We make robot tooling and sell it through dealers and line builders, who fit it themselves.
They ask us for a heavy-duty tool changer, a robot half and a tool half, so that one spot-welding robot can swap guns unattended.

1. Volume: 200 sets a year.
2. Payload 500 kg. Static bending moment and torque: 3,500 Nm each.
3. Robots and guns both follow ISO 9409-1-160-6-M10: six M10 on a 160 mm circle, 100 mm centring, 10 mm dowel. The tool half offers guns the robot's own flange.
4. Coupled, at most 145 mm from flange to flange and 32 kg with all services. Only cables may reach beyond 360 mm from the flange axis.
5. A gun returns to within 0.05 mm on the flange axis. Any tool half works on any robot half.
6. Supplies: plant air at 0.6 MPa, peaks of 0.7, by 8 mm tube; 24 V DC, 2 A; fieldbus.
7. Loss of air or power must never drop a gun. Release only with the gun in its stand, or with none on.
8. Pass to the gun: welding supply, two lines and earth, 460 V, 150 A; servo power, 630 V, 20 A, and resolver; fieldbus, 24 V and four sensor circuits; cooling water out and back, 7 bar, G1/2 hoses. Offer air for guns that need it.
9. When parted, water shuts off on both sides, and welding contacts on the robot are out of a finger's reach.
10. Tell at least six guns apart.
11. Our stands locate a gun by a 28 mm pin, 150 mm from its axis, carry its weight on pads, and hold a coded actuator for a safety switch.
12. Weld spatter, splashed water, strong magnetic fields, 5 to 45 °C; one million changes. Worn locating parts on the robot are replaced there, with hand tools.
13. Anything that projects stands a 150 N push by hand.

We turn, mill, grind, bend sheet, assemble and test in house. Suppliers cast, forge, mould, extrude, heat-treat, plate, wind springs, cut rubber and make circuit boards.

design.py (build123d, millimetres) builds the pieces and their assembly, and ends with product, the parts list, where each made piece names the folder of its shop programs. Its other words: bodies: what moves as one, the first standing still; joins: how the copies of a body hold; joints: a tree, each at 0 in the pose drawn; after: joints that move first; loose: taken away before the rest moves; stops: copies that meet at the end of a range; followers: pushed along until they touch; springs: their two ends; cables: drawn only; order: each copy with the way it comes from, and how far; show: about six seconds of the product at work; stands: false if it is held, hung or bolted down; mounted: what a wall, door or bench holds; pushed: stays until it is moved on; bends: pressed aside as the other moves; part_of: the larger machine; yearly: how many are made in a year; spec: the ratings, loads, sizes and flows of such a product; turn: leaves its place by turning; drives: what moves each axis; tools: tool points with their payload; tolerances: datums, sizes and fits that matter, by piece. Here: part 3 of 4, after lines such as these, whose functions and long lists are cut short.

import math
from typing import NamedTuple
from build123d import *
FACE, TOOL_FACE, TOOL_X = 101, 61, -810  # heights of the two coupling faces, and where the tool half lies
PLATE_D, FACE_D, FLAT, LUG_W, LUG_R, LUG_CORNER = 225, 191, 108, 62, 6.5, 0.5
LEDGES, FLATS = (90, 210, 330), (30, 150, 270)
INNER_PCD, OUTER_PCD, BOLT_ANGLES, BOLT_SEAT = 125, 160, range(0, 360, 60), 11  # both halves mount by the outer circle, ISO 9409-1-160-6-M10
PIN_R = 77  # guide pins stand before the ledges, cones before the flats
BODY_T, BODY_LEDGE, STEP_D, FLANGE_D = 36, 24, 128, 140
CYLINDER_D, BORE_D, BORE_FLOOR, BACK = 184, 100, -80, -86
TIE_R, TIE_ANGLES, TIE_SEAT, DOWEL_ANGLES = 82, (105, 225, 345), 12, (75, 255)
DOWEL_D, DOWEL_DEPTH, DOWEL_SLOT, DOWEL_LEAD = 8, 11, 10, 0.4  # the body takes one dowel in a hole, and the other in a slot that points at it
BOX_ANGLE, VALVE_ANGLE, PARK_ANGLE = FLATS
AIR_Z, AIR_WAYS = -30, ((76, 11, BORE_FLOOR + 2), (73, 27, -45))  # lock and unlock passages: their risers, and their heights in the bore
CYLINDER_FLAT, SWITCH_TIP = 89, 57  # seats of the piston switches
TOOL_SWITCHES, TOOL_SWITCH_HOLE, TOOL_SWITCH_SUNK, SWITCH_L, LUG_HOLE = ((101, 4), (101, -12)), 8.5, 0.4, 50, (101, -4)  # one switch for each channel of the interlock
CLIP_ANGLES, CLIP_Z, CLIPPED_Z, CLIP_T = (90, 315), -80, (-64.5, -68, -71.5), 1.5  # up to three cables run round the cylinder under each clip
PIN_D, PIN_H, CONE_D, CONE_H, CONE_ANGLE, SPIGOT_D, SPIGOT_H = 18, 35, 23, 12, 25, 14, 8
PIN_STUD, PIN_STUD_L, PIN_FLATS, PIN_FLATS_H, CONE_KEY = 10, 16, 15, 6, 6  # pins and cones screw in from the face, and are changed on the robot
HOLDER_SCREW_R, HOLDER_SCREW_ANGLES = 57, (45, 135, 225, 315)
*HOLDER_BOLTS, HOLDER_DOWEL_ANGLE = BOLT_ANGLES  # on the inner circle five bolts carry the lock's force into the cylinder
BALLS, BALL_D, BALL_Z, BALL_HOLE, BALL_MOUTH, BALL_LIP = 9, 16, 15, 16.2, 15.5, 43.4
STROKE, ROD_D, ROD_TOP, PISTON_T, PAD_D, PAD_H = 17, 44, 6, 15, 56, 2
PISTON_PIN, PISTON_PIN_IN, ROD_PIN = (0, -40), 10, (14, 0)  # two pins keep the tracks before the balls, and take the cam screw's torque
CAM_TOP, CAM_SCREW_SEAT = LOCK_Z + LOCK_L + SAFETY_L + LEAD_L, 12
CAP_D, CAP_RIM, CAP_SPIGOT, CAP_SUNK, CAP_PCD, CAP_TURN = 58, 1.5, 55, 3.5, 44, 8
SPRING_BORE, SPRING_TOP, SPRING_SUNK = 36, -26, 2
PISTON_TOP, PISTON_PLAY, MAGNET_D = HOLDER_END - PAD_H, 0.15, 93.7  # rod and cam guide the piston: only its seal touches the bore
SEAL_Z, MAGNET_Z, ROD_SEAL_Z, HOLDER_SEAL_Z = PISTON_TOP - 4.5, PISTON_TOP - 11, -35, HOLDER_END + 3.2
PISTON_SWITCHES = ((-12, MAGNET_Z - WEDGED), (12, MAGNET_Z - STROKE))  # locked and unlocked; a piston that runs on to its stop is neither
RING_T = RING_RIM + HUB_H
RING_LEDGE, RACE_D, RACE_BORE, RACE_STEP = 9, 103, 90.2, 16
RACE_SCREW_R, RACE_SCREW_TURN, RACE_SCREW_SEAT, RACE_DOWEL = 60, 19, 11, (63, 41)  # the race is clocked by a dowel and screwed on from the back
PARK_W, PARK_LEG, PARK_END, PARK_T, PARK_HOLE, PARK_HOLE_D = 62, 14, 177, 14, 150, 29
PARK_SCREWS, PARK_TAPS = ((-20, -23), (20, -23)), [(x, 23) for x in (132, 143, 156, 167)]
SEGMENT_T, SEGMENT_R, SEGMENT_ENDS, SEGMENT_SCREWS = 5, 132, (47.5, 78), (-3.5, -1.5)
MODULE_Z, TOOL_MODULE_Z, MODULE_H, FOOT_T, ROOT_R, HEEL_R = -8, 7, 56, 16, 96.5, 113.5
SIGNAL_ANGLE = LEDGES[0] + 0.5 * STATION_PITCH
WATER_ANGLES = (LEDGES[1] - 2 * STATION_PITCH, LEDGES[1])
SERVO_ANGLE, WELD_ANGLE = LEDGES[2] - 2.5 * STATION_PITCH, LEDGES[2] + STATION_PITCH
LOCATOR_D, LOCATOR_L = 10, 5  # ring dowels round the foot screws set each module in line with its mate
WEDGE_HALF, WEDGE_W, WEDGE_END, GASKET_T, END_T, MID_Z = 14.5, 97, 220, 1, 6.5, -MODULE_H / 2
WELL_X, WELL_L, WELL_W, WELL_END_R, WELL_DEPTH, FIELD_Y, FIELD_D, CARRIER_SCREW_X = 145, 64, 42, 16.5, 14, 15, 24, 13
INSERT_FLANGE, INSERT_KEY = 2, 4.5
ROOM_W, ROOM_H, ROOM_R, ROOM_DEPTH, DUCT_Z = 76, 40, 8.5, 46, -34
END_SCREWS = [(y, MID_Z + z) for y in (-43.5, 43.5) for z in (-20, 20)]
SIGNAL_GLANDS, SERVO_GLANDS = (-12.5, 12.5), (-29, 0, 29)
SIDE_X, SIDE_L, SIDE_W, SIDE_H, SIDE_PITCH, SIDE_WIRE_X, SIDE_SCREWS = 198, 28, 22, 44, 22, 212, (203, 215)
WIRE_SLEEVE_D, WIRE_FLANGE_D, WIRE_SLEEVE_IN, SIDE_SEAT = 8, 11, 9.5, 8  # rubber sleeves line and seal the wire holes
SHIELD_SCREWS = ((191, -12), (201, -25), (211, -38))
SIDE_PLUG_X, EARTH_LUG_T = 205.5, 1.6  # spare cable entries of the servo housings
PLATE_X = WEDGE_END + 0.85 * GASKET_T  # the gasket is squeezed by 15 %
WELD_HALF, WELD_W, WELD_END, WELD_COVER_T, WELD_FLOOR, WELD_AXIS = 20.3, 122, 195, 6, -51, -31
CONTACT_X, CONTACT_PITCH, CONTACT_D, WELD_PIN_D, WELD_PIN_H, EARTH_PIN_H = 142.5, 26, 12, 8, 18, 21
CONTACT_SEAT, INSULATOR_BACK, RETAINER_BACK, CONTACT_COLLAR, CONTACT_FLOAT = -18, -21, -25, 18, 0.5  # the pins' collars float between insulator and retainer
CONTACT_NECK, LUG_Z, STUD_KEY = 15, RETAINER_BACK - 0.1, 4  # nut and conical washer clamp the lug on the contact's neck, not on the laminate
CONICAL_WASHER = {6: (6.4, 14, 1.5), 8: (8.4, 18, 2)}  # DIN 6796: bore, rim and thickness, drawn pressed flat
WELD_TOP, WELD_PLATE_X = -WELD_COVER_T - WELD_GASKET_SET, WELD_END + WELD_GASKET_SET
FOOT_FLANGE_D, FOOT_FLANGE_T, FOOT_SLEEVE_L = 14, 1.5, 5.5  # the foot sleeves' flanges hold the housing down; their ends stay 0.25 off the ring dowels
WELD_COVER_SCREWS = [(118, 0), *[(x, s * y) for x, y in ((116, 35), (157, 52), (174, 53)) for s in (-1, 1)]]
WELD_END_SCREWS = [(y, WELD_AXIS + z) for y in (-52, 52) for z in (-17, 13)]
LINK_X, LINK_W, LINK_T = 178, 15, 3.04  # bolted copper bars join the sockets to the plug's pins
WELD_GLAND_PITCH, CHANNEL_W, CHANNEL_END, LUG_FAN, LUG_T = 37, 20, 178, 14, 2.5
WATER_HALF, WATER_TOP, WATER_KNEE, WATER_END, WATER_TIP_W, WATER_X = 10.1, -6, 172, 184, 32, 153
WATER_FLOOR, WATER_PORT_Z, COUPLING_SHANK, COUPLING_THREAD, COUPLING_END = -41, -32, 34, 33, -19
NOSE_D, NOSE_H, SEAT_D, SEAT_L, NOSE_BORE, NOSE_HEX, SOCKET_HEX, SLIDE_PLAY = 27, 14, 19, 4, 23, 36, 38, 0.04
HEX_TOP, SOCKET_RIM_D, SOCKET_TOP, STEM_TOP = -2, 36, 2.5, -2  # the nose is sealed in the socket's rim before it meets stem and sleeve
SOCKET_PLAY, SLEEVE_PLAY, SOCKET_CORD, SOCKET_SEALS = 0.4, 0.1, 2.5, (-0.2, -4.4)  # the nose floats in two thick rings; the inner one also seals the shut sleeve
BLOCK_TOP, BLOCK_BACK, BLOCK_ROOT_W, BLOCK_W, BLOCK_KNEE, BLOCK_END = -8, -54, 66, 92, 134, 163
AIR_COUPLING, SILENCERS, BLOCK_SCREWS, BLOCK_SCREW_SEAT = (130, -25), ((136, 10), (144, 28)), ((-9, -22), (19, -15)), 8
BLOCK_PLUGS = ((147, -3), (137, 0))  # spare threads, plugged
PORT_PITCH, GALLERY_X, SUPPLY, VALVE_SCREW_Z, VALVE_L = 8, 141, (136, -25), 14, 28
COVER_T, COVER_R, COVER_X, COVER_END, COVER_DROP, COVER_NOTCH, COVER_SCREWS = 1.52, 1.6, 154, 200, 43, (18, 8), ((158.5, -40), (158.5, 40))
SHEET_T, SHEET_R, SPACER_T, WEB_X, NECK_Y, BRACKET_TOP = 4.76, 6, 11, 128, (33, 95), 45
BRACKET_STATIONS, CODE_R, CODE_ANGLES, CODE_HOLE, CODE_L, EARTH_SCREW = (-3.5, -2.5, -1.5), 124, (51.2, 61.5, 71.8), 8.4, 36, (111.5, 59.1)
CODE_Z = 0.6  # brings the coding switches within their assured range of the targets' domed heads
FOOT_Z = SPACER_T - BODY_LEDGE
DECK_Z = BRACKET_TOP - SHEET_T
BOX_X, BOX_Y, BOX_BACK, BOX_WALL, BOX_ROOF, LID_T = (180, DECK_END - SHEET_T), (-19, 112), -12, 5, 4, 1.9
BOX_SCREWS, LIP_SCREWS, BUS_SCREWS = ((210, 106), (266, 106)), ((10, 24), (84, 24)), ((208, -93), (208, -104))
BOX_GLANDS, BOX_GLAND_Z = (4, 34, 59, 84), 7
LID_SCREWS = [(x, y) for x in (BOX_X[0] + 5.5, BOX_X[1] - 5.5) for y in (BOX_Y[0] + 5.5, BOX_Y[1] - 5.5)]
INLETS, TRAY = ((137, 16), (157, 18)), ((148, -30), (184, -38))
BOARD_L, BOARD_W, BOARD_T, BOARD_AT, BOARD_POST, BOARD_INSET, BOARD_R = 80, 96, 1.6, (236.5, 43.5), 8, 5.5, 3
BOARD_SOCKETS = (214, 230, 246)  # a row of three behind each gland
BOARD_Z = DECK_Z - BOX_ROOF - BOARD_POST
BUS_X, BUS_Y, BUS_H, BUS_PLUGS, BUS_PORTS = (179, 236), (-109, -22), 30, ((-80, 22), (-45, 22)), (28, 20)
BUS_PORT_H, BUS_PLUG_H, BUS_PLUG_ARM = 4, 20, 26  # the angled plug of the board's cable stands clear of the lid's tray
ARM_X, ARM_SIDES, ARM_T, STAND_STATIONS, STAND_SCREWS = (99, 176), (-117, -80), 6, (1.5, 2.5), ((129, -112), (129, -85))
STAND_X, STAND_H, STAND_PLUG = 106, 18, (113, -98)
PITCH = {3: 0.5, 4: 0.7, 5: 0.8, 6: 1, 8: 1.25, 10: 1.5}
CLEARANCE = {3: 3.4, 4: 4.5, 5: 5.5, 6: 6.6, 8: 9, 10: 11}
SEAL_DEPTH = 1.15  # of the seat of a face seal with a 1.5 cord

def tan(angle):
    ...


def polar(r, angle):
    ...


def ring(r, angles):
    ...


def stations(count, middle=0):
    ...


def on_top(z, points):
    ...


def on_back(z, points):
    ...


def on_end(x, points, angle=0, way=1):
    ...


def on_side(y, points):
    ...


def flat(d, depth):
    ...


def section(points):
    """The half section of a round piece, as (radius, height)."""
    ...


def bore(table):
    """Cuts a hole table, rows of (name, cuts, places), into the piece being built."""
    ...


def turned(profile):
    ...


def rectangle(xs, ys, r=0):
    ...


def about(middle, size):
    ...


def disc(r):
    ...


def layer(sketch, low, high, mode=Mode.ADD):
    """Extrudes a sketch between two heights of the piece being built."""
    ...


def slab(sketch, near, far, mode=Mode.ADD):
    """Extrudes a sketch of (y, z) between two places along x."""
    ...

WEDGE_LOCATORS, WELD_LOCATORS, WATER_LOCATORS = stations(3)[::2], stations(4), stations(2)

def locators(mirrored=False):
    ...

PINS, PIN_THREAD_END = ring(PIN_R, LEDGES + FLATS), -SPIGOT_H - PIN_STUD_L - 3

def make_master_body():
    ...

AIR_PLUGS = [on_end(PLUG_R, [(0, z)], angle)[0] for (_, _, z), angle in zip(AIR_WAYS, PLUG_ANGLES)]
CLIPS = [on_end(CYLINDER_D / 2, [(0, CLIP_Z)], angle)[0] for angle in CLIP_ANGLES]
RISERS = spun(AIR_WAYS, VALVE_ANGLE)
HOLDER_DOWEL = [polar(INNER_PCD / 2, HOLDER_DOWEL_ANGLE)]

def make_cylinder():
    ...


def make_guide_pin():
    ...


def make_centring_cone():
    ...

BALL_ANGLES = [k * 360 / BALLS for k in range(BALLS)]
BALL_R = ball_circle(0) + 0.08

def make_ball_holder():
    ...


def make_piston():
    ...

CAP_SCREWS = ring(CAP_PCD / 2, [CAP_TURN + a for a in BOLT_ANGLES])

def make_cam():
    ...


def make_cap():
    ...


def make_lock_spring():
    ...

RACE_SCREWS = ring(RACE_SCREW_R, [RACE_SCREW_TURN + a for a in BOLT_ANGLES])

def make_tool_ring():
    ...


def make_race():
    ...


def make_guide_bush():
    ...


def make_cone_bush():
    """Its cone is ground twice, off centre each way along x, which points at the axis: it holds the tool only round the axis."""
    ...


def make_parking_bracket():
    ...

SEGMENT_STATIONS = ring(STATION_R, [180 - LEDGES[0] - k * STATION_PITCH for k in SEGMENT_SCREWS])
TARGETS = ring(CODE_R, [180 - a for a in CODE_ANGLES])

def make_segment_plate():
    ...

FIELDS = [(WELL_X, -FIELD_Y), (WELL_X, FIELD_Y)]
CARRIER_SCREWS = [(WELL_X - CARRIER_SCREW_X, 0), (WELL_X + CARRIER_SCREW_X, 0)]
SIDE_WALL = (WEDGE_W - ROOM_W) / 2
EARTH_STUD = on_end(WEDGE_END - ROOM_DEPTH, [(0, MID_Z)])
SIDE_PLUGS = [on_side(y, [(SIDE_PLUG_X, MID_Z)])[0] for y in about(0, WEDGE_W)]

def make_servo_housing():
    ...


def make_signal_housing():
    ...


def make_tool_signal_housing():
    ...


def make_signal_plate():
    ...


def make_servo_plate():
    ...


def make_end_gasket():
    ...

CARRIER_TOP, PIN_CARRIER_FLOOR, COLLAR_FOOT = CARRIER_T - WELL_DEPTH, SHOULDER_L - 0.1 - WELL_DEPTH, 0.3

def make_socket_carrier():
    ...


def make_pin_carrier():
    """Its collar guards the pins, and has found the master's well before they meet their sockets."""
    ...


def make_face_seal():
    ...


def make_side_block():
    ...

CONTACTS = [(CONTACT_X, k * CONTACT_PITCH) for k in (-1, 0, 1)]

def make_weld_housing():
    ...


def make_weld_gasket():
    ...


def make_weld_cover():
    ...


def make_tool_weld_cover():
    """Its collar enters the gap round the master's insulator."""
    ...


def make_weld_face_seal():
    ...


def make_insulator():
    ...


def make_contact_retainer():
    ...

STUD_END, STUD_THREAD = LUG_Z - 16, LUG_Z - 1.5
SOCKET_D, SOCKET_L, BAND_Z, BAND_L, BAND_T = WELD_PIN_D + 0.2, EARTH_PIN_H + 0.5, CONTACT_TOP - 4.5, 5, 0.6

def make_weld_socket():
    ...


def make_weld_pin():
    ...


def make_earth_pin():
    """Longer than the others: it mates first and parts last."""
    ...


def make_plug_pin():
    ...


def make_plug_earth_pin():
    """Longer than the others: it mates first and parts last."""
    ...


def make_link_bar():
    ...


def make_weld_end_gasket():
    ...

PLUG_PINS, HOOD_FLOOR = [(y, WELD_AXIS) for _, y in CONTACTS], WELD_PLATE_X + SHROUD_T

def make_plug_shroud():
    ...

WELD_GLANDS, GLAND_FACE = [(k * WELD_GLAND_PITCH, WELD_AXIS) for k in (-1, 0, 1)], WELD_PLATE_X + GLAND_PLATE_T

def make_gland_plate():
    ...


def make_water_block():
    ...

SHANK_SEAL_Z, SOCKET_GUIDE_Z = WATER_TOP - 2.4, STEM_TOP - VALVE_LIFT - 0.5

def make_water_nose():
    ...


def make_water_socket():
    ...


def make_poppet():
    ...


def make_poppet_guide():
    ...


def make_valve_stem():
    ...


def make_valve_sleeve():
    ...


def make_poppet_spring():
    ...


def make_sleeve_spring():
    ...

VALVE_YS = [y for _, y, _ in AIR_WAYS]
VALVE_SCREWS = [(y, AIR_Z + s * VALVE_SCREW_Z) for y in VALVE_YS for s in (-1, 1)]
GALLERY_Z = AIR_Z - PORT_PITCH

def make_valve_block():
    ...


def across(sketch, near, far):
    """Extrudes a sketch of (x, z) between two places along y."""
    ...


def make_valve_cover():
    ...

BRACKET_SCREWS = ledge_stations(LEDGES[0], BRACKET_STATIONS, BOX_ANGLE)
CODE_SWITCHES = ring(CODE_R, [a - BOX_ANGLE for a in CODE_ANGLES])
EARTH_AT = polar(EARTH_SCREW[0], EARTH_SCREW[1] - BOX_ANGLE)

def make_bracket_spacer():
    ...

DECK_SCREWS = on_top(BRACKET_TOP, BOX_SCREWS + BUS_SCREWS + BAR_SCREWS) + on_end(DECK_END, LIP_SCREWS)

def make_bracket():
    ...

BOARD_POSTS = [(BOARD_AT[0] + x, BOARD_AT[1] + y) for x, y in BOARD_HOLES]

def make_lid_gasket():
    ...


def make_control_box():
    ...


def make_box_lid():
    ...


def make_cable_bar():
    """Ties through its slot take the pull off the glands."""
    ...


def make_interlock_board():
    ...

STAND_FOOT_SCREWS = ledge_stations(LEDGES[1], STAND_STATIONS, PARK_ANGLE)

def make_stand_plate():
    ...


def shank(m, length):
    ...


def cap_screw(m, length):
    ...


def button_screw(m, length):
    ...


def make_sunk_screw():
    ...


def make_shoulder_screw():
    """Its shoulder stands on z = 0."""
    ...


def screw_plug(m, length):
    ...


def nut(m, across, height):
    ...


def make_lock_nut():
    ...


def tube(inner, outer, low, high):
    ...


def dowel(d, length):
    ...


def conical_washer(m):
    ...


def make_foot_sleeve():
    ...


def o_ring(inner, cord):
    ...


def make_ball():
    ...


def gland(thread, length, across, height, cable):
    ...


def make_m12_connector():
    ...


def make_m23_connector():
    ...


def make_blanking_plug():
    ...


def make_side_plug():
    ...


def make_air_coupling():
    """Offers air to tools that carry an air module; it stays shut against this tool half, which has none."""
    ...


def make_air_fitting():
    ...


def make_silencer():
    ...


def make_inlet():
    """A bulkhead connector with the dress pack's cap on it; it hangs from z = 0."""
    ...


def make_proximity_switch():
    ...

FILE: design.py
def make_cable_clip():
    wall, low, high = CYLINDER_D / 2, CLIPPED_Z[-1] - 2, CLIPPED_Z[0] + 2
    with BuildPart() as clip:
        hump = rectangle((wall, wall + 6.3 + CLIP_T), (low - CLIP_T, high + CLIP_T)) - rectangle((wall, wall + 6.3), (low, high))
        across(hump + rectangle((wall, wall + CLIP_T), (CLIP_Z - 4.5, low)), -4.5, 4.5)
        bore([("screw", flat(CLEARANCE[4], CLIP_T), on_end(wall + CLIP_T, [(0, CLIP_Z)]))])
    return clip.part


def make_wire_sleeve():
    """Its flange is squeezed between side block and housing."""
    r, flange = WIRE_SLEEVE_D / 2, WIRE_FLANGE_D / 2
    return turned([(r - 1, -SIDE_WALL), (r, -SIDE_WALL), (r, 0), (flange, 0), (flange, 1.5), (r, 1.5), (r, WIRE_SLEEVE_IN), (r - 1, WIRE_SLEEVE_IN)])


def make_coding_switch():
    return turned(shank(8, CODE_L)[:3] + [(4, -2), (0, -2)])


def make_switch_face():
    return turned([(0, -2), (3.5, -2), (3.5, -0.3), (3.2, 0), (0, 0)])


CONTACT_FIELD = [*ring(4.5, BOLT_ANGLES), *ring(9, range(15, 360, 30))]  # with the middle one, 19 poles
POWER_FIELD = ring(9, range(15, 360, 60))  # for servo power only every other outer pole is fitted, 9 apart, and the earth in the middle


def insert_body():
    """Its flange has a key on the +x side."""
    r, flange = FIELD_D / 2, INSERT_FLANGE - WELL_DEPTH
    with BuildPart() as body:
        revolve(section([(0, -WELL_DEPTH - 4), (10, -WELL_DEPTH - 4), (10, -WELL_DEPTH), (r + 1, -WELL_DEPTH), (r + 1, flange), (r, flange), (r, -0.6), (r - 0.6, 0), (0, 0)]), Axis.Z)
        layer(rectangle((r, FIELD_Y - 0.2), about(0, INSERT_KEY)), -WELL_DEPTH, flange)
    return body.part


def make_socket_insert():
    with BuildPart() as block:
        add(insert_body())
        with Locations((0, 0), *CONTACT_FIELD):
            CounterSinkHole(1, 1.4, 8)
    return block.part


def pin_insert(poles, middle):
    with BuildPart() as block:
        add(insert_body())
        for places, height in ((poles, 6), ([(0, 0)], middle)):
            with Locations(*places):
                add(turned([(0, 0), (0.85, 0), (0.85, height - 0.6), (0.4, height), (0, height)]))
    return block.part


def make_pin_insert():
    return pin_insert(CONTACT_FIELD, 6)


def make_power_pin_insert():
    """Its earth pin mates first and parts last."""
    return pin_insert(POWER_FIELD, 7.5)


EARTH_LUG_END, EARTH_LUG_AXIS = 14, 2.1


def make_earth_lug():
    with BuildPart() as lug:
        layer(disc(4) + rectangle((0, 8), about(0, 3.6)) - disc(2.15), 0, EARTH_LUG_T)
        slab(Pos(0, EARTH_LUG_AXIS) * disc(EARTH_LUG_AXIS), 7, EARTH_LUG_END)
        slab(Pos(0, EARTH_LUG_AXIS) * disc(1.3), 8.5, EARTH_LUG_END, Mode.SUBTRACT)
    return lug.part


def make_contact_band():
    """Its louvres stand 0.15 into the pin's way."""
    with BuildPart() as band:
        add(tube(WELD_PIN_D - 0.3, WELD_PIN_D + 2 * BAND_T, *about(0, BAND_L - 0.1)))
        layer(rectangle((0, WELD_PIN_D), about(0, 3.5)), -BAND_L, BAND_L, Mode.SUBTRACT)
    return band.part


LUG_BARREL = (15, 27)


def make_cable_lug():
    axis = WELD_AXIS - LUG_Z
    with BuildPart() as lug:
        layer(disc(8) + rectangle((0, LUG_BARREL[0] + 2), about(0, 9)) - disc(4.2), -LUG_T, 0)
        slab(Pos(0, axis) * disc(5), *LUG_BARREL)
        slab(Pos(0, axis) * disc(3.5), LUG_BARREL[0] + 3, LUG_BARREL[1], Mode.SUBTRACT)
    return lug.part


def make_solenoid_valve():
    with BuildPart() as valve:
        slab(rectangle(about(0, 15), about(0, 36), 1.5), 0, VALVE_L)
        bore([("screws", flat(3.4, VALVE_L), on_end(VALVE_L, [(0, -VALVE_SCREW_Z), (0, VALVE_SCREW_Z)])),
              ("ports", flat(3, 4), on_end(0, [(0, k * PORT_PITCH) for k in (-1, 0, 1)], way=-1))])
    return valve.part


BUS_PORT, BUS_PORT_Z = (sum(BUS_X) / 2 - BUS_PORTS[0] / 2, sum(BUS_Y) / 2 + BUS_PORTS[1] / 2), DECK_Z - BUS_H - BUS_PORT_H


def make_bus_block():
    back = DECK_Z - BUS_H
    with BuildPart() as block:
        layer(rectangle(BUS_X, BUS_Y, 5), back, DECK_Z)
        for y, z in BUS_PLUGS:
            slab(Pos(y, z) * disc(7.5), BUS_X[0] - 7, BUS_X[0])
        with Locations((sum(BUS_X) / 2, sum(BUS_Y) / 2, back)):
            with GridLocations(*BUS_PORTS, 2, 4):
                Cylinder(7, 2 * BUS_PORT_H)
        bore([("screws", flat(4, 10), on_top(DECK_Z, BUS_SCREWS)), ("port of the board's cable", flat(12, 9), on_back(BUS_PORT_Z, [BUS_PORT]))])
    return block.part


def make_bus_plug():
    """Its ring screws in toward -z, and its cable leaves along -x."""
    with BuildPart() as plug:
        revolve(section(shank(12, 7) + [(7.5, 0), (7.5, 8), (6.5, 8), (6.5, BUS_PLUG_H + 5), (5.5, BUS_PLUG_H + 6), (0, BUS_PLUG_H + 6)]), Axis.Z)
        slab(Pos(0, BUS_PLUG_H) * disc(4.5), -BUS_PLUG_ARM, 0)
    return plug.part


STAND_PLUG_Z = -ARM_T - STAND_H - 12


def make_stand_switch():
    with BuildPart() as switch:
        layer(rectangle((STAND_X, ARM_X[1] - 1), (ARM_SIDES[0] + 1, ARM_SIDES[1] + 1), 1.5), -ARM_T - STAND_H, -ARM_T)
        layer(Pos(*STAND_PLUG) * disc(5), STAND_PLUG_Z, -ARM_T - STAND_H)
        bore([("screws", flat(4, 10), on_top(-ARM_T, STAND_SCREWS))])
    return switch.part


def make_stand_switch_face():
    with BuildPart() as face:
        layer(rectangle((ARM_X[1] - 1, ARM_X[1] + 2), (ARM_SIDES[0] + 3, ARM_SIDES[1] - 1), 1), -ARM_T - STAND_H, -ARM_T)
    return face.part


# ---------------------------------------------------------------- where things stand

MASTER, TOOL = Pos(0, 0, FACE), Pos(TOOL_X, 0, TOOL_FACE)
BOX, VALVES, PARK = (MASTER * Rot(0, 0, a) for a in FLATS)
STAND, TOOL_PARK = PARK * Pos(0, 0, MODULE_Z), TOOL * Rot(0, 0, PARK_ANGLE)
HERE = [Location()]


def on_master(*angles):
    return [MASTER * Rot(0, 0, a) * Pos(0, 0, MODULE_Z) for a in angles]


def on_tool(*angles):
    return [TOOL * Rot(0, 0, 180 - a) * Pos(0, 0, TOOL_MODULE_Z) for a in angles]


WEDGES = on_master(SIGNAL_ANGLE, SERVO_ANGLE) + on_tool(SIGNAL_ANGLE, SERVO_ANGLE)
SIGNALS, SERVOS = WEDGES[::2], WEDGES[1::2]
INSERTS = [Pos(x, y, 0) * Rot(0, 0, -math.copysign(90, y)) for x, y in FIELDS]
POWER_SIDES = (-1, 1)  # the field that carries servo power, in the master and in the tool half
SIDES = [WEDGES[0] * on_side(y, [(0, MID_Z)])[0] for y in about(0, WEDGE_W)]
WELDS = on_master(WELD_ANGLE) + on_tool(WELD_ANGLE)
WATERS = on_master(*WATER_ANGLES) + on_tool(*WATER_ANGLES)
COUPLINGS = [frame * Pos(WATER_X, 0, 0) for frame in WATERS]
NOSES, SOCKETS = COUPLINGS[:2], COUPLINGS[2:]
LINKS, LUGS = ([frame * Pos(x, y, LUG_Z) * Rot(0, 0, fan * y / CONTACT_PITCH) for x, y in CONTACTS] for frame, fan in zip(WELDS, (0, LUG_FAN)))
TERMINALS = [frame * on_back(-thickness, [(0, 0)])[0] for frames, thickness in ((LINKS, LINK_T), (LUGS, LUG_T)) for frame in frames]
EARTH_LUGS = [frame * EARTH_STUD[0] * Rot(0, 0, 90 * side) for frame, side in zip(SERVOS, POWER_SIDES)]
BODY_BOLTS = BOLT_ANGLES[1:3]  # the mounting screws that stand in their holes; the fitter fills the rest of the outer circle


def copies(piece, frames, places=HERE):
    return [frame * place * piece for frame in frames for place in places]


def up(z):
    return [Pos(0, 0, z)]


def entries(ys):
    return on_end(PLATE_X + END_T, [(y, MID_Z) for y in ys])


if __name__ == "__main__":
    m6x20, m8_nut, air_seal = cap_screw(6, 20), nut(8, 13, 4), o_ring(5, 1.5)
    m20_gland, insulator, ring_dowel = gland(20, 7, 24, 24, 11.6), make_insulator(), tube(CLEARANCE[6], LOCATOR_D - 0.02, *about(0, LOCATOR_L))
    socket_insert, pin_insert_19, contact_seal, clocking_pin = make_socket_insert(), make_pin_insert(), o_ring(13, 1.5), dowel(5, 16)
    assembly = Compound(children=[
        MASTER * make_cylinder(),  # Cylinder-1
        MASTER * make_master_body(),  # Master body-1
        MASTER * make_ball_holder(),  # Ball holder-1
        MASTER * make_piston(),  # Piston-1
        MASTER * make_cam(),  # Cam-1
        MASTER * Pos(0, 0, CAM_TOP) * make_cap(),  # Cap-1
        MASTER * Pos(0, 0, BORE_FLOOR - SPRING_SUNK) * make_lock_spring(),  # Lock spring-1
        MASTER * Pos(0, 0, SEAL_Z) * o_ring(93, 4),  # Piston seal-1
        MASTER * Pos(0, 0, MAGNET_Z) * tube(MAGNET_D, BORE_D - 0.6, -1.95, 1.95),  # Piston magnet-1
        MASTER * Pos(0, 0, ROD_SEAL_Z) * o_ring(43.5, 3),  # Rod seal-1
        MASTER * Pos(0, 0, HOLDER_SEAL_Z) * o_ring(96.5, 2),  # Holder seal-1
        MASTER * Pos(0, 0, CAM_SCREW_SEAT) * cap_screw(10, 20),  # Cam screw-1
        MASTER * Pos(*PISTON_PIN, PISTON_TOP - PISTON_PIN_IN) * dowel(6, 40),  # Piston pin-1
        MASTER * Pos(*ROD_PIN, ROD_TOP - 9) * clocking_pin,  # Clocking pin-1
        MASTER * Pos(*HOLDER_DOWEL[0], -BODY_T - 15) * dowel(10, 30),  # Holder dowel-1
        *copies(cap_screw(10, 50), [MASTER], on_top(-BOLT_SEAT, ring(INNER_PCD / 2, HOLDER_BOLTS))),  # Holder bolt
        *copies(make_ball(), [MASTER], on_top(BALL_Z, ring(BALL_R, BALL_ANGLES))),  # Ball
        *copies(button_screw(4, 10), [MASTER], on_top(CAM_TOP + CAP_RIM - 2.5, CAP_SCREWS)),  # Cap screw
        *copies(cap_screw(6, 50), [MASTER], on_top(-7, ring(HOLDER_SCREW_R, HOLDER_SCREW_ANGLES))),  # Holder screw
        *copies(make_guide_pin(), [MASTER], [Rot(0, 0, a) * Pos(PIN_R, 0, 0) for a in LEDGES]),  # Guide pin
        *copies(make_centring_cone(), [MASTER], on_top(0, ring(PIN_R, FLATS))),  # Centring cone
        *copies(dowel(DOWEL_D, 20), [MASTER], on_top(-BODY_T - 10, ring(TIE_R, DOWEL_ANGLES))),  # Dowel
        *copies(cap_screw(6, 50), [MASTER], on_back(BACK + TIE_SEAT, ring(TIE_R, TIE_ANGLES))),  # Body screw
        *copies(screw_plug(6, 6), [MASTER], AIR_PLUGS),  # Air plug
        *copies(air_seal, [MASTER], on_top(-BODY_T - SEAL_DEPTH / 2, RISERS) + on_end(FLAT + SEAL_DEPTH / 2, [(y, AIR_Z) for y in VALVE_YS], VALVE_ANGLE)),  # Air seal
        *copies(cap_screw(10, 90), [MASTER], on_top(-BOLT_SEAT, ring(OUTER_PCD / 2, BODY_BOLTS))),  # Robot screw
        *copies(make_proximity_switch(), [BOX], on_end(SWITCH_TIP, PISTON_SWITCHES, way=-1)),  # Piston switch
        *copies(make_proximity_switch(), [PARK], on_top(-TOOL_SWITCH_SUNK, TOOL_SWITCHES)),  # Tool switch
        *copies(make_cable_clip(), [MASTER], [Rot(0, 0, angle) for angle in CLIP_ANGLES]),  # Cable clip
        *copies(button_screw(4, 8), [MASTER], [clip * Pos(0, 0, CLIP_T) for clip in CLIPS]),  # Clip screw
        *copies(m8_nut, [BOX], on_end(CYLINDER_FLAT, PISTON_SWITCHES)),  # Switch nut
        *copies(m8_nut, [PARK], on_back(-BODY_T, TOOL_SWITCHES)),  # Switch nut
        *copies(m8_nut, [BOX], [place * Rot(0, 0, 30) for place in on_top(FOOT_Z + SHEET_T, CODE_SWITCHES) + on_back(FOOT_Z, CODE_SWITCHES)]),  # Switch nut
        # tool ring
        TOOL * make_tool_ring(),  # Tool ring-1
        TOOL * make_race(),  # Race-1
        TOOL * Pos(*polar(*RACE_DOWEL), -RACE_STEP - 7) * clocking_pin,  # Clocking pin-2
        *copies(cap_screw(6, 25), [TOOL], on_back(RACE_SCREW_SEAT - RING_T, RACE_SCREWS)),  # Race screw
        *copies(make_guide_bush(), [TOOL], on_top(0, ring(PIN_R, LEDGES))),  # Guide bush
        *copies(make_cone_bush(), [TOOL], [Rot(0, 0, a) * Pos(PIN_R, 0, 0) for a in FLATS]),  # Cone bush
        TOOL_PARK * make_parking_bracket(),  # Parking bracket-1
        *copies(cap_screw(8, 20), [TOOL_PARK], on_end(FLAT + PARK_LEG - 5, PARK_SCREWS)),  # Parking screw

        TOOL * Pos(0, 0, -RING_LEDGE) * make_segment_plate(),  # Segment plate-1
        *copies(button_screw(6, 16), [TOOL], on_top(SEGMENT_T - RING_LEDGE, SEGMENT_STATIONS)),  # Segment screw
        *copies(button_screw(5, 6), [TOOL], on_top(SEGMENT_T - RING_LEDGE, TARGETS)),  # Coding target
        *copies(ring_dowel, [MASTER], on_top(-BODY_LEDGE, locators())),  # Ring dowel
        *copies(ring_dowel, [TOOL], on_top(-RING_LEDGE, locators(mirrored=True))),  # Ring dowel
        # signal and servo modules
        WEDGES[0] * make_signal_housing(),  # Signal housing-1
        WEDGES[2] * make_tool_signal_housing(),  # Tool signal housing-1
        *copies(make_servo_housing(), SERVOS),  # Servo housing
        *copies(m6x20, WEDGES, on_top(-6.5, stations(3))),  # Module screw
        *copies(socket_insert, SIGNALS[:1], INSERTS),  # Socket insert
        *copies(socket_insert, SERVOS[:1], INSERTS[1:]),  # Socket insert
        SERVOS[0] * INSERTS[0] * socket_insert,  # Power socket insert-1
        *copies(pin_insert_19, SIGNALS[1:], INSERTS),  # Pin insert
        *copies(pin_insert_19, SERVOS[1:], INSERTS[:1]),  # Pin insert
        SERVOS[1] * INSERTS[1] * make_power_pin_insert(),  # Power pin insert-1
        *copies(o_ring(22, 1.5), WEDGES, on_top(-WELL_DEPTH - SEAL_DEPTH / 2, FIELDS)),  # Insert seal
        *copies(make_socket_carrier(), WEDGES[:2]),  # Socket carrier
        *copies(make_pin_carrier(), WEDGES[2:]),  # Pin carrier
        *copies(cap_screw(3, 12), WEDGES[:2], on_top(CARRIER_TOP, CARRIER_SCREWS)),  # Carrier screw
        *copies(make_shoulder_screw(), WEDGES[2:], on_top(-WELL_DEPTH, CARRIER_SCREWS)),  # Shoulder screw
        *copies(make_face_seal(), WEDGES[2:]),  # Face seal
        *copies(make_earth_lug(), EARTH_LUGS),  # Earth lug
        *copies(cap_screw(4, 8), EARTH_LUGS, up(EARTH_LUG_T)),  # Earth lug screw
        *copies(make_side_plug(), SERVOS, SIDE_PLUGS),  # Side plug
        *copies(make_end_gasket(), WEDGES),  # End gasket
        *copies(make_signal_plate(), SIGNALS),  # Signal plate
        *copies(make_servo_plate(), SERVOS),  # Servo plate
        *copies(button_screw(4, 12), WEDGES, on_end(PLATE_X + END_T - 2.5, END_SCREWS)),  # End screw
        *copies(gland(12, 6, 14, 25, 5.6), SIGNALS, entries(SIGNAL_GLANDS)),  # Signal gland
        *copies(make_m23_connector(), SERVOS[:1], entries(SERVO_GLANDS[:1])),  # Servo connector
        *copies(make_m23_connector(), SERVOS[:1], entries(SERVO_GLANDS[2:])),  # Resolver connector
        *copies(make_blanking_plug(), SERVOS[:1], entries(SERVO_GLANDS[1:2])),  # Blanking plug
        *copies(m20_gland, SERVOS[1:], entries(SERVO_GLANDS)),  # Power gland
        *copies(make_side_block(), SIDES),  # Side block
        *copies(make_wire_sleeve(), SIDES, on_top(0, [(SIDE_WIRE_X, y) for y in about(0, SIDE_PITCH)])),  # Wire sleeve
        *copies(cap_screw(4, 20), SIDES, on_top(SIDE_W - SIDE_SEAT, [(x, 0) for x in SIDE_SCREWS])),  # Side screw
        *copies(make_m12_connector(), SIDES, on_end(SIDE_X, [(y, SIDE_W / 2) for y in about(0, SIDE_PITCH)], way=-1)),  # Signal connector
        *copies(cap_screw(4, 6), SIGNALS[1:], on_side(WEDGE_W / 2, SHIELD_SCREWS)),  # Shield screw
        # weld modules
        *copies(make_weld_housing(), WELDS),  # Weld housing
        *copies(make_foot_sleeve(), WELDS, on_top(WELD_TOP, WELD_LOCATORS)),  # Foot sleeve
        *copies(m6x20, WELDS, on_top(WELD_TOP + FOOT_FLANGE_T, WELD_LOCATORS)),  # Weld foot screw
        *copies(make_weld_gasket(), WELDS),  # Weld gasket
        WELDS[0] * make_weld_cover(),  # Weld cover-1
        WELDS[1] * make_tool_weld_cover(),  # Tool weld cover-1
        WELDS[1] * make_weld_face_seal(),  # Weld face seal-1
        *copies(cap_screw(3, 16), WELDS, on_top(-3, WELD_COVER_SCREWS)),  # Weld cover screw
        WELDS[0] * insulator,  # Insulator-1
        WELDS[1] * insulator,  # Tool insulator-1
        *copies(make_contact_retainer(), WELDS),  # Contact retainer
        *copies(make_weld_socket(), WELDS[:1], on_top(0, CONTACTS)),  # Weld socket
        *copies(make_contact_band(), WELDS[:1], on_top(BAND_Z, CONTACTS)),  # Contact band
        *copies(make_weld_pin(), WELDS[1:], on_top(0, CONTACTS[::2])),  # Weld pin
        *copies(make_earth_pin(), WELDS[1:], on_top(0, CONTACTS[1:2])),  # Earth pin
        *copies(contact_seal, WELDS, on_top(CONTACT_SEAT + SEAL_DEPTH / 2, CONTACTS)),  # Contact seal
        *copies(contact_seal, WELDS[:1], on_end(HOOD_FLOOR - SEAL_DEPTH / 2, PLUG_PINS)),  # Contact seal
        *copies(make_link_bar(), LINKS),  # Link bar
        *copies(conical_washer(6), LINKS, [Pos(LINK_X - CONTACT_X, 0, 0)]),  # Link washer
        *copies(cap_screw(6, 16), LINKS, [Pos(LINK_X - CONTACT_X, 0, CONICAL_WASHER[6][2])]),  # Link screw
        *copies(make_cable_lug(), LUGS),  # Cable lug
        *copies(conical_washer(8), TERMINALS),  # Terminal washer
        *copies(make_lock_nut(), TERMINALS, up(CONICAL_WASHER[8][2])),  # Terminal nut
        *copies(make_weld_end_gasket(), WELDS),  # Weld end gasket
        WELDS[0] * make_plug_shroud(),  # Plug shroud-1
        *copies(make_plug_pin(), WELDS[:1], on_end(WELD_PLATE_X, PLUG_PINS[::2])),  # Plug pin
        *copies(make_plug_earth_pin(), WELDS[:1], on_end(WELD_PLATE_X, PLUG_PINS[1:2])),  # Plug earth pin
        WELDS[1] * make_gland_plate(),  # Gland plate-1
        *copies(m20_gland, WELDS[1:], on_end(GLAND_FACE, WELD_GLANDS)),  # Power gland
        *copies(cap_screw(4, 20), WELDS, on_end(HOOD_FLOOR, WELD_END_SCREWS)),  # Weld end screw
        # water modules
        *copies(make_water_block(), WATERS),  # Water block
        *copies(m6x20, WATERS, on_top(WATER_TOP, stations(2))),  # Water foot screw
        *copies(make_water_nose(), NOSES),  # Water nose
        *copies(make_poppet(), NOSES),  # Poppet
        *copies(make_poppet_guide(), NOSES),  # Poppet guide
        *copies(make_poppet_spring(), NOSES, up(WATER_FLOOR)),  # Poppet spring
        *copies(make_water_socket(), SOCKETS),  # Water socket
        *copies(make_valve_stem(), SOCKETS),  # Valve stem
        *copies(make_valve_sleeve(), SOCKETS),  # Valve sleeve
        *copies(make_sleeve_spring(), SOCKETS, up(WATER_FLOOR)),  # Sleeve spring
        *copies(o_ring(31.3, 1.5), COUPLINGS, up(SHANK_SEAL_Z)),  # Shank seal
        *copies(o_ring(16.3, 1.5), NOSES, up(NOSE_H - SEAT_L / 2)),  # Seat seal
        *copies(o_ring(15.3, 1.5), SOCKETS, up(STEM_TOP - SEAT_L / 2)),  # Stem seal
        *copies(o_ring(26.4, SOCKET_CORD), SOCKETS, [Pos(0, 0, z) for z in SOCKET_SEALS]),  # Socket seal
        # valve module
        VALVES * make_valve_block(),  # Valve block-1
        *copies(cap_screw(5, 55), [VALVES], on_end(BLOCK_END - BLOCK_SCREW_SEAT, BLOCK_SCREWS)),  # Block screw
        *copies(make_solenoid_valve(), [VALVES], [Pos(BLOCK_END, VALVE_YS[0], AIR_Z)]),  # Lock valve
        *copies(make_solenoid_valve(), [VALVES], [Pos(BLOCK_END, VALVE_YS[1], AIR_Z)]),  # Unlock valve
        *copies(cap_screw(3, 35), [VALVES], on_end(BLOCK_END + VALVE_L, VALVE_SCREWS)),  # Valve screw
        *copies(make_air_coupling(), [VALVES], on_top(BLOCK_TOP, [AIR_COUPLING])),  # Air coupling
        *copies(make_silencer(), [VALVES], on_top(BLOCK_TOP, SILENCERS)),  # Silencer
        *copies(screw_plug(4, 5), [VALVES], on_top(BLOCK_TOP, BLOCK_PLUGS)),  # Block plug
        *copies(make_air_fitting(), [VALVES], on_back(BLOCK_BACK, [SUPPLY])),  # Air fitting
        *copies(screw_plug(8, 8), [VALVES], [on_side(y, [(GALLERY_X, GALLERY_Z)])[0] for y in about(0, BLOCK_W)]),  # Gallery plug
        VALVES * make_valve_cover(),  # Valve cover-1
        *copies(button_screw(4, 8), [VALVES], on_top(BLOCK_TOP + COVER_T, COVER_SCREWS)),  # Valve cover screw
        # bracket and control box
        BOX * Pos(0, 0, -BODY_LEDGE) * make_bracket_spacer(),  # Bracket spacer-1
        BOX * make_bracket(),  # Bracket-1
        *copies(cap_screw(6, 25), [BOX], on_top(FOOT_Z + SHEET_T, BRACKET_SCREWS)),  # Bracket screw
        *copies(cap_screw(4, 12), [BOX], on_top(FOOT_Z + SHEET_T, [EARTH_AT])),  # Earth screw
        *copies(make_coding_switch(), [BOX], on_top(CODE_Z, CODE_SWITCHES)),  # Coding switch
        *copies(make_switch_face(), [BOX], on_top(CODE_Z, CODE_SWITCHES)),  # Coding switch face
        BOX * make_control_box(),  # Control box-1
        BOX * Pos(*BOARD_AT, BOARD_Z) * Rot(180, 0, 0) * make_interlock_board(),  # Interlock board-1
        *copies(cap_screw(3, 8), [BOX], on_back(BOARD_Z - BOARD_T, BOARD_POSTS)),  # Board screw
        *copies(gland(16, 6, 18, 21, 9), [BOX], on_end(BOX_X[0], [(y, BOX_GLAND_Z) for y in BOX_GLANDS], way=-1)),  # Box gland
        BOX * make_lid_gasket(),  # Lid gasket-1
        BOX * make_box_lid(),  # Box lid-1
        *copies(button_screw(4, 10), [BOX], on_back(BOX_BACK - LID_T, LID_SCREWS)),  # Lid screw
        *copies(make_inlet(), [BOX], on_top(BOX_BACK - LID_T, INLETS[:1])),  # Inlet
        *copies(make_inlet(), [BOX], on_top(BOX_BACK - LID_T, INLETS[1:])),  # Bus inlet
        *copies(nut(12, 18, 6), [BOX], on_top(BOX_BACK, INLETS)),  # Inlet nut
        BOX * make_bus_block(),  # Bus block-1
        *copies(make_bus_plug(), [BOX], on_back(BUS_PORT_Z, [BUS_PORT])),  # Bus plug
        BOX * make_cable_bar(),  # Cable bar-1
        *copies(make_sunk_screw(), [BOX], DECK_SCREWS),  # Deck screw
        # stand switch
        STAND * make_stand_plate(),  # Stand plate-1
        *copies(m6x20, [STAND], on_top(-6.5, STAND_FOOT_SCREWS)),  # Stand foot screw
        STAND * make_stand_switch(),  # Stand switch-1
        STAND * make_stand_switch_face(),  # Stand switch face-1
        *copies(button_screw(4, 10), [STAND], on_top(-2.5, STAND_SCREWS)),  # Stand screw
    ])


# ---------------------------------------------------------------- product

UP, DOWN, OUT, IN, LEFT, RIGHT = (0, 0, 1), (0, 0, -1), (1, 0, 0), (-1, 0, 0), (0, 1, 0), (0, -1, 0)


def point(frame, *xyz):
    return [round(v, 3) for v in (frame * Pos(*xyz)).position]


def heading(frame, way):
    return [round(v, 5) for v in (frame * Pos(*way)).position - frame.position]


def some(name, count, first=1):
    return [f"{name}-{k}" for k in range(first, first + count)]


def batch(name, count, index):
    """The copies that belong to the module of that index."""
    return some(name, count, index * count + 1)


def put(names, way=UP, travel=70, frame=MASTER):
    return {"put": [names] if isinstance(names, str) else names, "from": heading(frame, way), "travel": travel}


def group(name, first, *steps):
    return {"group": name, "steps": [{"put": [first]}, *steps]}


def sealed(name, piece, *seals):
    return group(name, piece, *[put(seal, way, 60) for seal, way in seals])


def wedge_steps(i):
    frame, master, signal = WEDGES[i], i < 2, i % 2 == 0
    shell = ("Signal housing-1", "Servo housing-1", "Tool signal housing-1", "Servo housing-2")[i]
    kind = "Socket" if master else "Pin"
    inserts = some(f"{kind} insert", 2) if signal else [f"{kind} insert-3", f"Power {kind.lower()} insert-1"]
    steps = [put(batch("Insert seal", 2, i)), put(inserts), put(f"{kind} carrier-{i % 2 + 1}"), put(batch("Carrier screw" if master else "Shoulder screw", 2, i % 2))]
    if not master:
        steps.append(put(f"Face seal-{i - 1}"))
    if not signal:
        steps += [put(f"{name}-{i // 2 + 1}", OUT, 60, frame) for name in ("Earth lug", "Earth lug screw")]
        steps += [put(plug, way, 20, frame) for plug, way in zip(batch("Side plug", 2, i // 2), (RIGHT, LEFT))]
    if i == 0:
        for k, side in enumerate(SIDES):
            block = group(f"side block {k + 1}", f"Side block-{k + 1}", put(batch("Wire sleeve", 2, k), DOWN, 20, side))
            steps += [block, put(f"@side block {k + 1}", UP, 40, side), put(batch("Side screw", 2, k), UP, 40, side), put(batch("Signal connector", 2, k), IN, 9, side)]
    if i == 2:
        steps.append(put(some("Shield screw", 3), LEFT, 20, frame))
    steps += [put(f"End gasket-{i + 1}", OUT, 20, frame), put(f"{'Signal' if signal else 'Servo'} plate-{i // 2 + 1}", OUT, 20, frame), put(batch("End screw", 4, i), OUT, 30, frame)]
    ends = batch("Signal gland", 2, i // 2) if signal else ["Servo connector-1", "Resolver connector-1", "Blanking plug-1"] if master else some("Power gland", 3)
    return [group(f"module {i + 1}", shell, *steps, put(ends, OUT, 20, frame)), put(f"@module {i + 1}", UP, 120), put(batch("Module screw", 3, i))]


PLUG_CONTACTS = [*some("Plug pin", 2), "Plug earth pin-1"]


def weld_steps(i):
    frame, k, master = WELDS[i], i + 1, i == 0
    if master:
        contacts, links = [put(some("Weld socket", 3)), put(some("Contact band", 3)), put(some("Link bar", 3), DOWN)], [put(some("Link washer", 3)), put(some("Link screw", 3))]
        end = [group("plug", "Plug shroud-1", put(some("Contact seal", 3, 7), OUT, 40, frame), put(PLUG_CONTACTS, OUT, 80, frame)), put("@plug", OUT, 40, frame)]
    else:
        contacts, links = [put(some("Weld pin", 2) + ["Earth pin-1"]), put(some("Cable lug", 3), DOWN)], [put(some("Power gland", 3, 4), OUT, 20, frame)]
        end = [put("Gland plate-1", OUT, 30, frame)]
    block = group(f"contact block {k}", f"Contact retainer-{k}", *contacts, put(batch("Terminal washer", 3, i), DOWN), put(batch("Terminal nut", 3, i), DOWN), put(batch("Contact seal", 3, i)))
    cover = [put("Insulator-1" if master else "Tool insulator-1"), put(f"Weld gasket-{k}"), put("Weld cover-1" if master else "Tool weld cover-1"), put(batch("Weld cover screw", 7, i))]
    return [group(f"weld module {k}", f"Weld housing-{k}", put(batch("Foot sleeve", 4, i)), put(f"Weld end gasket-{k}", OUT, 20, frame), *end, put(batch("Weld end screw", 4, i), OUT, 60, frame),
                  block, put(f"@contact block {k}"), *links, *cover, *([] if master else [put("Weld face seal-1")])),
            put(f"@weld module {k}", UP, 120), put(batch("Weld foot screw", 4, i))]


def water_steps(i):
    k, j = i + 1, i % 2 + 1
    if i < 2:
        inside = [put(f"Poppet guide-{j}"), put(f"Poppet spring-{j}"), sealed(f"poppet {j}", f"Poppet-{j}", (f"Seat seal-{k}", UP)), put(f"@poppet {j}"),
                  sealed(f"nose {j}", f"Water nose-{j}", (f"Shank seal-{k}", DOWN)), put(f"@nose {j}")]
    else:
        inside = [sealed(f"stem {j}", f"Valve stem-{j}", (f"Stem seal-{j}", UP)), put(f"@stem {j}"), put(f"Sleeve spring-{j}"), put(f"Valve sleeve-{j}"),
                  sealed(f"socket {j}", f"Water socket-{j}", (f"Shank seal-{k}", DOWN), (f"Socket seal-{2 * j}", UP), (f"Socket seal-{2 * j - 1}", UP)), put(f"@socket {j}")]
    return [group(f"water module {k}", f"Water block-{k}", *inside), put(f"@water module {k}", UP, 120), put(batch("Water foot screw", 2, i))]


LOCK_STEPS = [
    {"put": ["Cylinder-1"]},
    *[put(f"Air plug-{k + 1}", UP, 20, MASTER * plug) for k, plug in enumerate(AIR_PLUGS)],
    put(some("Piston switch", 2), OUT, 60, BOX), put(some("Switch nut", 2), OUT, 40, BOX), put("Lock spring-1"),
    group("piston", "Piston-1", put(["Piston pin-1", "Clocking pin-1"]), put("Piston seal-1"), put("Piston magnet-1", DOWN)), put("@piston"), put("Holder dowel-1"),
    # The four long screws find their threads before the spring is squeezed, and draw holder and piston in.
    sealed("holder", "Ball holder-1", ("Rod seal-1", DOWN), ("Holder seal-1", DOWN)), put("@holder"), put(some("Holder screw", 4)),
    *[{"put": [f"Ball-{k + 1}"], "path": [[*polar(-16.5, a), 0], [0, 0, 40]]} for k, a in enumerate(BALL_ANGLES)],
    put("Cam-1"), put("Cam screw-1"), put("Cap-1"), put(some("Cap screw", 6)), put(some("Dowel", 2)), put(some("Air seal", 2)),
    group("body", "Master body-1", *[put(f"{name}-{k + shift}", DOWN) for k in (1, 2) for name, shift in (("Tool switch", 0), ("Switch nut", 2))]),
    put("@body", UP, 100), put(some("Body screw", 3), DOWN), put(some("Holder bolt", len(HOLDER_BOLTS))),
    put(some("Guide pin", 3) + some("Centring cone", 3)), put(batch("Ring dowel", len(locators()), 0)),
    *[put(f"{name}-{k + 1}", UP, 20, MASTER * clip) for k, clip in enumerate(CLIPS) for name in ("Cable clip", "Clip screw")],
]
VALVE_STEPS = [
    group("valve block", "Valve block-1", put("Gallery plug-1", RIGHT, 20, VALVES), put("Gallery plug-2", LEFT, 20, VALVES), put(["Air coupling-1", *some("Silencer", 2), *some("Block plug", 2)]),
          put("Air fitting-1", DOWN), put(some("Air seal", 2, 3), IN, 10, VALVES)),
    put("@valve block", OUT, 40, VALVES), put(some("Block screw", 2), OUT, 70, VALVES), put(["Lock valve-1", "Unlock valve-1"], OUT, 30, VALVES), put(some("Valve screw", 4), OUT, 50, VALVES),
    put("Valve cover-1"), put(some("Valve cover screw", 2)),
]
BOX_STEPS = [
    group("bracket", "Bracket-1",
          group("control box", "Control box-1", put("Interlock board-1", DOWN), put(some("Board screw", 4), DOWN), put(some("Box gland", 4), IN, 20, BOX), put("Lid gasket-1", DOWN),
                group("lid", "Box lid-1", put(["Inlet-1", "Bus inlet-1"], DOWN), put(some("Inlet nut", 2))), put("@lid", DOWN), put(some("Lid screw", 4), DOWN)),
          put("Cable bar-1", DOWN), put("Bus block-1", DOWN), put("@control box", DOWN), put(some("Deck screw", 6)), put(some("Deck screw", 2, 7), OUT, 20, BOX), put("Bus plug-1", DOWN)),
    put("Bracket spacer-1"), put("@bracket", UP, 160), put(some("Bracket screw", 3) + ["Earth screw-1"]),
    *[step for k in (1, 2, 3) for step in (put(f"Switch nut-{k + 7}", DOWN, 30), put([f"Coding switch-{k}", f"Coding switch face-{k}"]), put(f"Switch nut-{k + 4}"))],
]
STAND_STEPS = [
    group("stand switch", "Stand plate-1", put(["Stand switch-1", "Stand switch face-1"], DOWN), put(some("Stand screw", 2))), put("@stand switch"), put(some("Stand foot screw", 2)),
]
TOOL_STEPS = [
    {"put": ["Tool ring-1"]}, put(some("Guide bush", 3) + some("Cone bush", 3)), put("Clocking pin-2", DOWN), put("Race-1", DOWN), put(some("Race screw", 6), DOWN),
    put("Parking bracket-1", OUT, 30, TOOL_PARK), put(some("Parking screw", 2), OUT, 30, TOOL_PARK), put("Segment plate-1"), put(some("Segment screw", 2) + some("Coding target", 3)),
    put(batch("Ring dowel", len(locators()), 1)), *wedge_steps(2), *wedge_steps(3), *weld_steps(1), *water_steps(2), *water_steps(3),
]


def put_in(steps):
    return [name for step in steps for name in (put_in(step["steps"]) if "group" in step else step["put"]) if not name.startswith("@")]


def cable(d, *corners, body="master", finish="black rubber"):
    """A cable through corner points, each rounded to a little over three diameters."""
    p = [Vector(c) for c in corners]
    ways = [(b - a).normalized() for a, b in zip(p, p[1:])]
    through = [(p[0], ways[0])]
    for corner, before, after in zip(p[1:], ways, ways[1:]):
        reach = 3.1 * d * tan(before.get_angle(after) / 2)
        through += [(corner - before * reach, before), (corner + after * reach, after)] if reach > 0.01 else []
    through.append((p[-1], ways[-1]))
    return {"d": d, "finish": finish, "through": [[body, [round(v, 2) for v in at], [round(v, 4) for v in way]] for at, way in through]}


def via(frame, *corners):
    return [point(frame, *c) for c in corners]


def round_cylinder(start, end, z):
    count = round(abs(end - start) / 20)
    return via(MASTER, *[(*polar(CYLINDER_D / 2 + 4.5, start + k * (end - start) / count), z) for k in range(count + 1)])


def to_board(gland_no, seat, lead):
    """From before a gland of the control box to a socket of the board; three cables share a gland."""
    dy, dz = polar(2.2, 90 + 120 * seat)
    y, z = BOX_GLANDS[gland_no] + dy, BOX_GLAND_Z + dz
    return via(BOX, *[(x, y if v is None else v, z if w is None else w) for x, v, w in lead], (BOARD_SOCKETS[seat], y, z), (BOARD_SOCKETS[seat], y, BOARD_Z - BOARD_T))


def from_tool_switch(k):
    return via(PARK, (*TOOL_SWITCHES[k], -TOOL_SWITCH_SUNK - SWITCH_L), (*TOOL_SWITCHES[k], CLIPPED_Z[k]))


def from_insert(frame, side):
    return via(frame, (WELL_X, side * FIELD_Y, -WELL_DEPTH - 4), (WELL_X, side * FIELD_Y, DUCT_Z), (WEDGE_END - ROOM_DEPTH + 4, side * FIELD_Y, DUCT_Z))


def signal_cable(i, side, end_y, finish):
    frame, y = SIGNALS[i], side * SIGNAL_GLANDS[1]
    return cable(5, *from_insert(frame, side), *via(frame, (WEDGE_END - 14, y, MID_Z), (262, y, MID_Z), (301, end_y, MID_Z)), body=("master", "tool")[i], finish=finish)


def tool_weld_cable(k, finish):
    y = WELD_GLANDS[k][0]
    start = point(LUGS[k], LUG_BARREL[1], 0, WELD_AXIS - LUG_Z)
    return cable(11, start, *via(WELDS[1], (CONTACT_X + (WELD_GLAND_PITCH - CONTACT_PITCH) / tan(LUG_FAN), y, WELD_AXIS), (280, y, WELD_AXIS)), body="tool", finish=finish)


def earth_wire(i):
    """From the middle pole of the power insert to the housing's earth screw."""
    side, wall = POWER_SIDES[i], WEDGE_END - ROOM_DEPTH
    y, wide, low, lug = side * FIELD_Y, side * (ROOM_W / 2 - 5), DUCT_Z - 5, wall + EARTH_LUG_AXIS
    return cable(2.5, *via(SERVOS[i], (WELL_X, y, -WELL_DEPTH - 4), (WELL_X, y, low), (wall + 18, y, low), (wall + 18, wide, low), (lug, wide, MID_Z), (lug, side * (EARTH_LUG_END - 4), MID_Z)),
                 body=("master", "tool")[i], finish="#a8c428 plastic")


def thread(male, d, pitch, start, end):
    return {"male": male, "d": d, "pitch": pitch, "from": list(start), "to": list(end)}


def male(d, pitch, length, top=0):
    return [thread(True, d, pitch, (0, 0, top), (0, 0, -length))]


def made(folder, material, finish, **more):
    return {"folder": folder, "material": material, "finish": finish, **more}


def bought(name, material, finish, grams, **more):
    return {"bought": name, "material": material, "finish": finish, "grams": grams, **more}


def hardened_dowel(d, length, grams):
    return bought(f"hardened dowel pin {d} m6 x {length}, steel, ISO 8734", "hardened steel, 60 HRC", "ground steel", grams)


def seal(size, rubber="rubber NBR"):
    return {"bought": f"ORING {size}", "material": rubber}


AL75, AL61, STAINLESS, LAMINATE = "aluminium 7075-T6", "aluminium 6061-T6", "stainless steel 303", "phenolic laminate"
CHAMPAGNE, PLATED, BLACK, GREY, SATIN = "#dccca4 anodised", "#e9ded6 nickel", "#252527 anodised", "#8c8a8a phosphate", "#cbbcb5 stainless steel"
# Every screw, stem and plug is set with threadlocker, which also seals those that pass a wall.
STEEL_SCREWS = {  # class 10.9
    "Cam screw": "ISO4762 M10x20", "Holder bolt": "ISO4762 M10x50", "Holder screw": "ISO4762 M6x50", "Body screw": "ISO4762 M6x50", "Race screw": "ISO4762 M6x25", "Parking screw": "ISO4762 M8x20",
    "Coding target": "ISO7380 M5x6", "Link screw": "ISO4762 M6x16",
}
SCREWS = {
    "Cap screw": "ISO7380 M4x10", "Air plug": "ISO4026 M6x6", "Segment screw": "ISO7380 M6x16", "Module screw": "ISO4762 M6x20",
    "Carrier screw": "ISO4762 M3x12", "End screw": "ISO7380 M4x12", "Side screw": "ISO4762 M4x20", "Shield screw": "ISO4762 M4x6", "Weld foot screw": "ISO4762 M6x20",
    "Weld cover screw": "ISO4762 M3x16", "Weld end screw": "ISO4762 M4x20", "Water foot screw": "ISO4762 M6x20", "Block screw": "ISO4762 M5x55", "Valve screw": "ISO4762 M3x35",
    "Valve cover screw": "ISO7380 M4x8", "Bracket screw": "ISO4762 M6x25", "Earth screw": "ISO4762 M4x12", "Board screw": "ISO4762 M3x8", "Lid screw": "ISO7380 M4x10",
    "Deck screw": "ISO10642 M4x12", "Stand foot screw": "ISO4762 M6x20", "Stand screw": "ISO7380 M4x10", "Switch nut": "ISO4035 M8x1", "Inlet nut": "ISO4035 M12x1",
    "Terminal nut": "ISO7040 M8", "Clip screw": "ISO7380 M4x8", "Earth lug screw": "ISO4762 M4x8", "Block plug": "ISO4026 M4x5",
}
CODING_SWITCH, STAND_SWITCH = "inductive proximity switch M8 x 1, PNP, 24 V, weld-field immune, range 2 mm", "coded safety switch for the tool stand, 24 V, two outputs"
PIN_THREAD = male(PIN_STUD, PITCH[PIN_STUD], SPIGOT_H + PIN_STUD_L, -SPIGOT_H - 2.5)
PIECES = {
    "Master body": made("master_body", AL75, CHAMPAGNE, threads=[thread(False, PIN_STUD, PITCH[PIN_STUD], (x, y, -SPIGOT_H - 0.4), (x, y, PIN_THREAD_END)) for x, y in PINS]),
    "Cylinder": made("cylinder", AL75, "#b9b3a2 anodised"), "Ball holder": made("ball_holder", "stainless steel 420", "#8c8a8a stainless steel"),
    "Piston": made("piston", AL75, "#77756f anodised"), "Cam": made("cam", "tool steel O1", "#4a4846 steel"), "Cap": made("cap", STAINLESS, "#a59d9f stainless steel"),
    "Lock spring": made("lock_spring", "spring steel", "spring steel"),
    "Guide pin": made("guide_pin", "stainless steel 420", "stainless steel", threads=PIN_THREAD), "Centring cone": made("centring_cone", "stainless steel 420", "#8a8280 stainless steel", threads=PIN_THREAD),
    "Tool ring": made("tool_ring", AL75, CHAMPAGNE), "Race": made("race", "bearing steel 100Cr6", GREY),
    "Guide bush": made("guide_bush", "stainless steel 420", "#8a8888 stainless steel"), "Cone bush": made("cone_bush", "stainless steel 420", "#8a8888 stainless steel"),
    "Parking bracket": made("parking_bracket", AL61, BLACK), "Segment plate": made("segment_plate", AL61, "#d2d2d6 anodised"),
    "Signal housing": made("signal_housing", AL61, PLATED), "Tool signal housing": made("tool_signal_housing", AL61, PLATED), "Servo housing": made("servo_housing", AL61, PLATED),
    "Socket carrier": made("socket_carrier", LAMINATE, "#4a4038 plastic"), "Pin carrier": made("pin_carrier", LAMINATE, "#3c2f26 plastic"),
    "End gasket": made("end_gasket", "rubber NBR", "black rubber"), "Signal plate": made("signal_plate", AL61, "#f0f0f0 nickel"), "Servo plate": made("servo_plate", AL61, "#f0f0f0 nickel"),
    "Side block": made("side_block", AL61, "#f0f0f0 nickel"),
    "Weld housing": made("weld_housing", LAMINATE, "#2b2b2d plastic"), "Weld cover": made("weld_cover", LAMINATE, "#37373a plastic"), "Tool weld cover": made("tool_weld_cover", LAMINATE, "#232326 plastic"),
    "Insulator": made("insulator", LAMINATE, "#a29b78 plastic"), "Tool insulator": made("insulator", LAMINATE, "#33281f plastic"),
    "Weld socket": made("weld_socket", "brass C360", "gold", threads=[thread(True, 8, 1.25, (0, 0, STUD_THREAD), (0, 0, STUD_END))]),
    "Weld pin": made("weld_pin", "brass C360", "silver", threads=[thread(True, 8, 1.25, (0, 0, STUD_THREAD), (0, 0, STUD_END))]),
    "Earth pin": made("earth_pin", "brass C360", "silver", threads=[thread(True, 8, 1.25, (0, 0, STUD_THREAD), (0, 0, STUD_END))]),
    "Plug pin": made("plug_pin", "copper", "silver"), "Plug earth pin": made("plug_earth_pin", "copper", "silver"), "Link bar": made("link_bar", "copper", "silver"),
    "Contact retainer": made("contact_retainer", LAMINATE, "#33281f plastic"), "Weld gasket": made("weld_gasket", "rubber EPDM", "black rubber"), "Weld end gasket": made("weld_end_gasket", "rubber EPDM", "black rubber"),
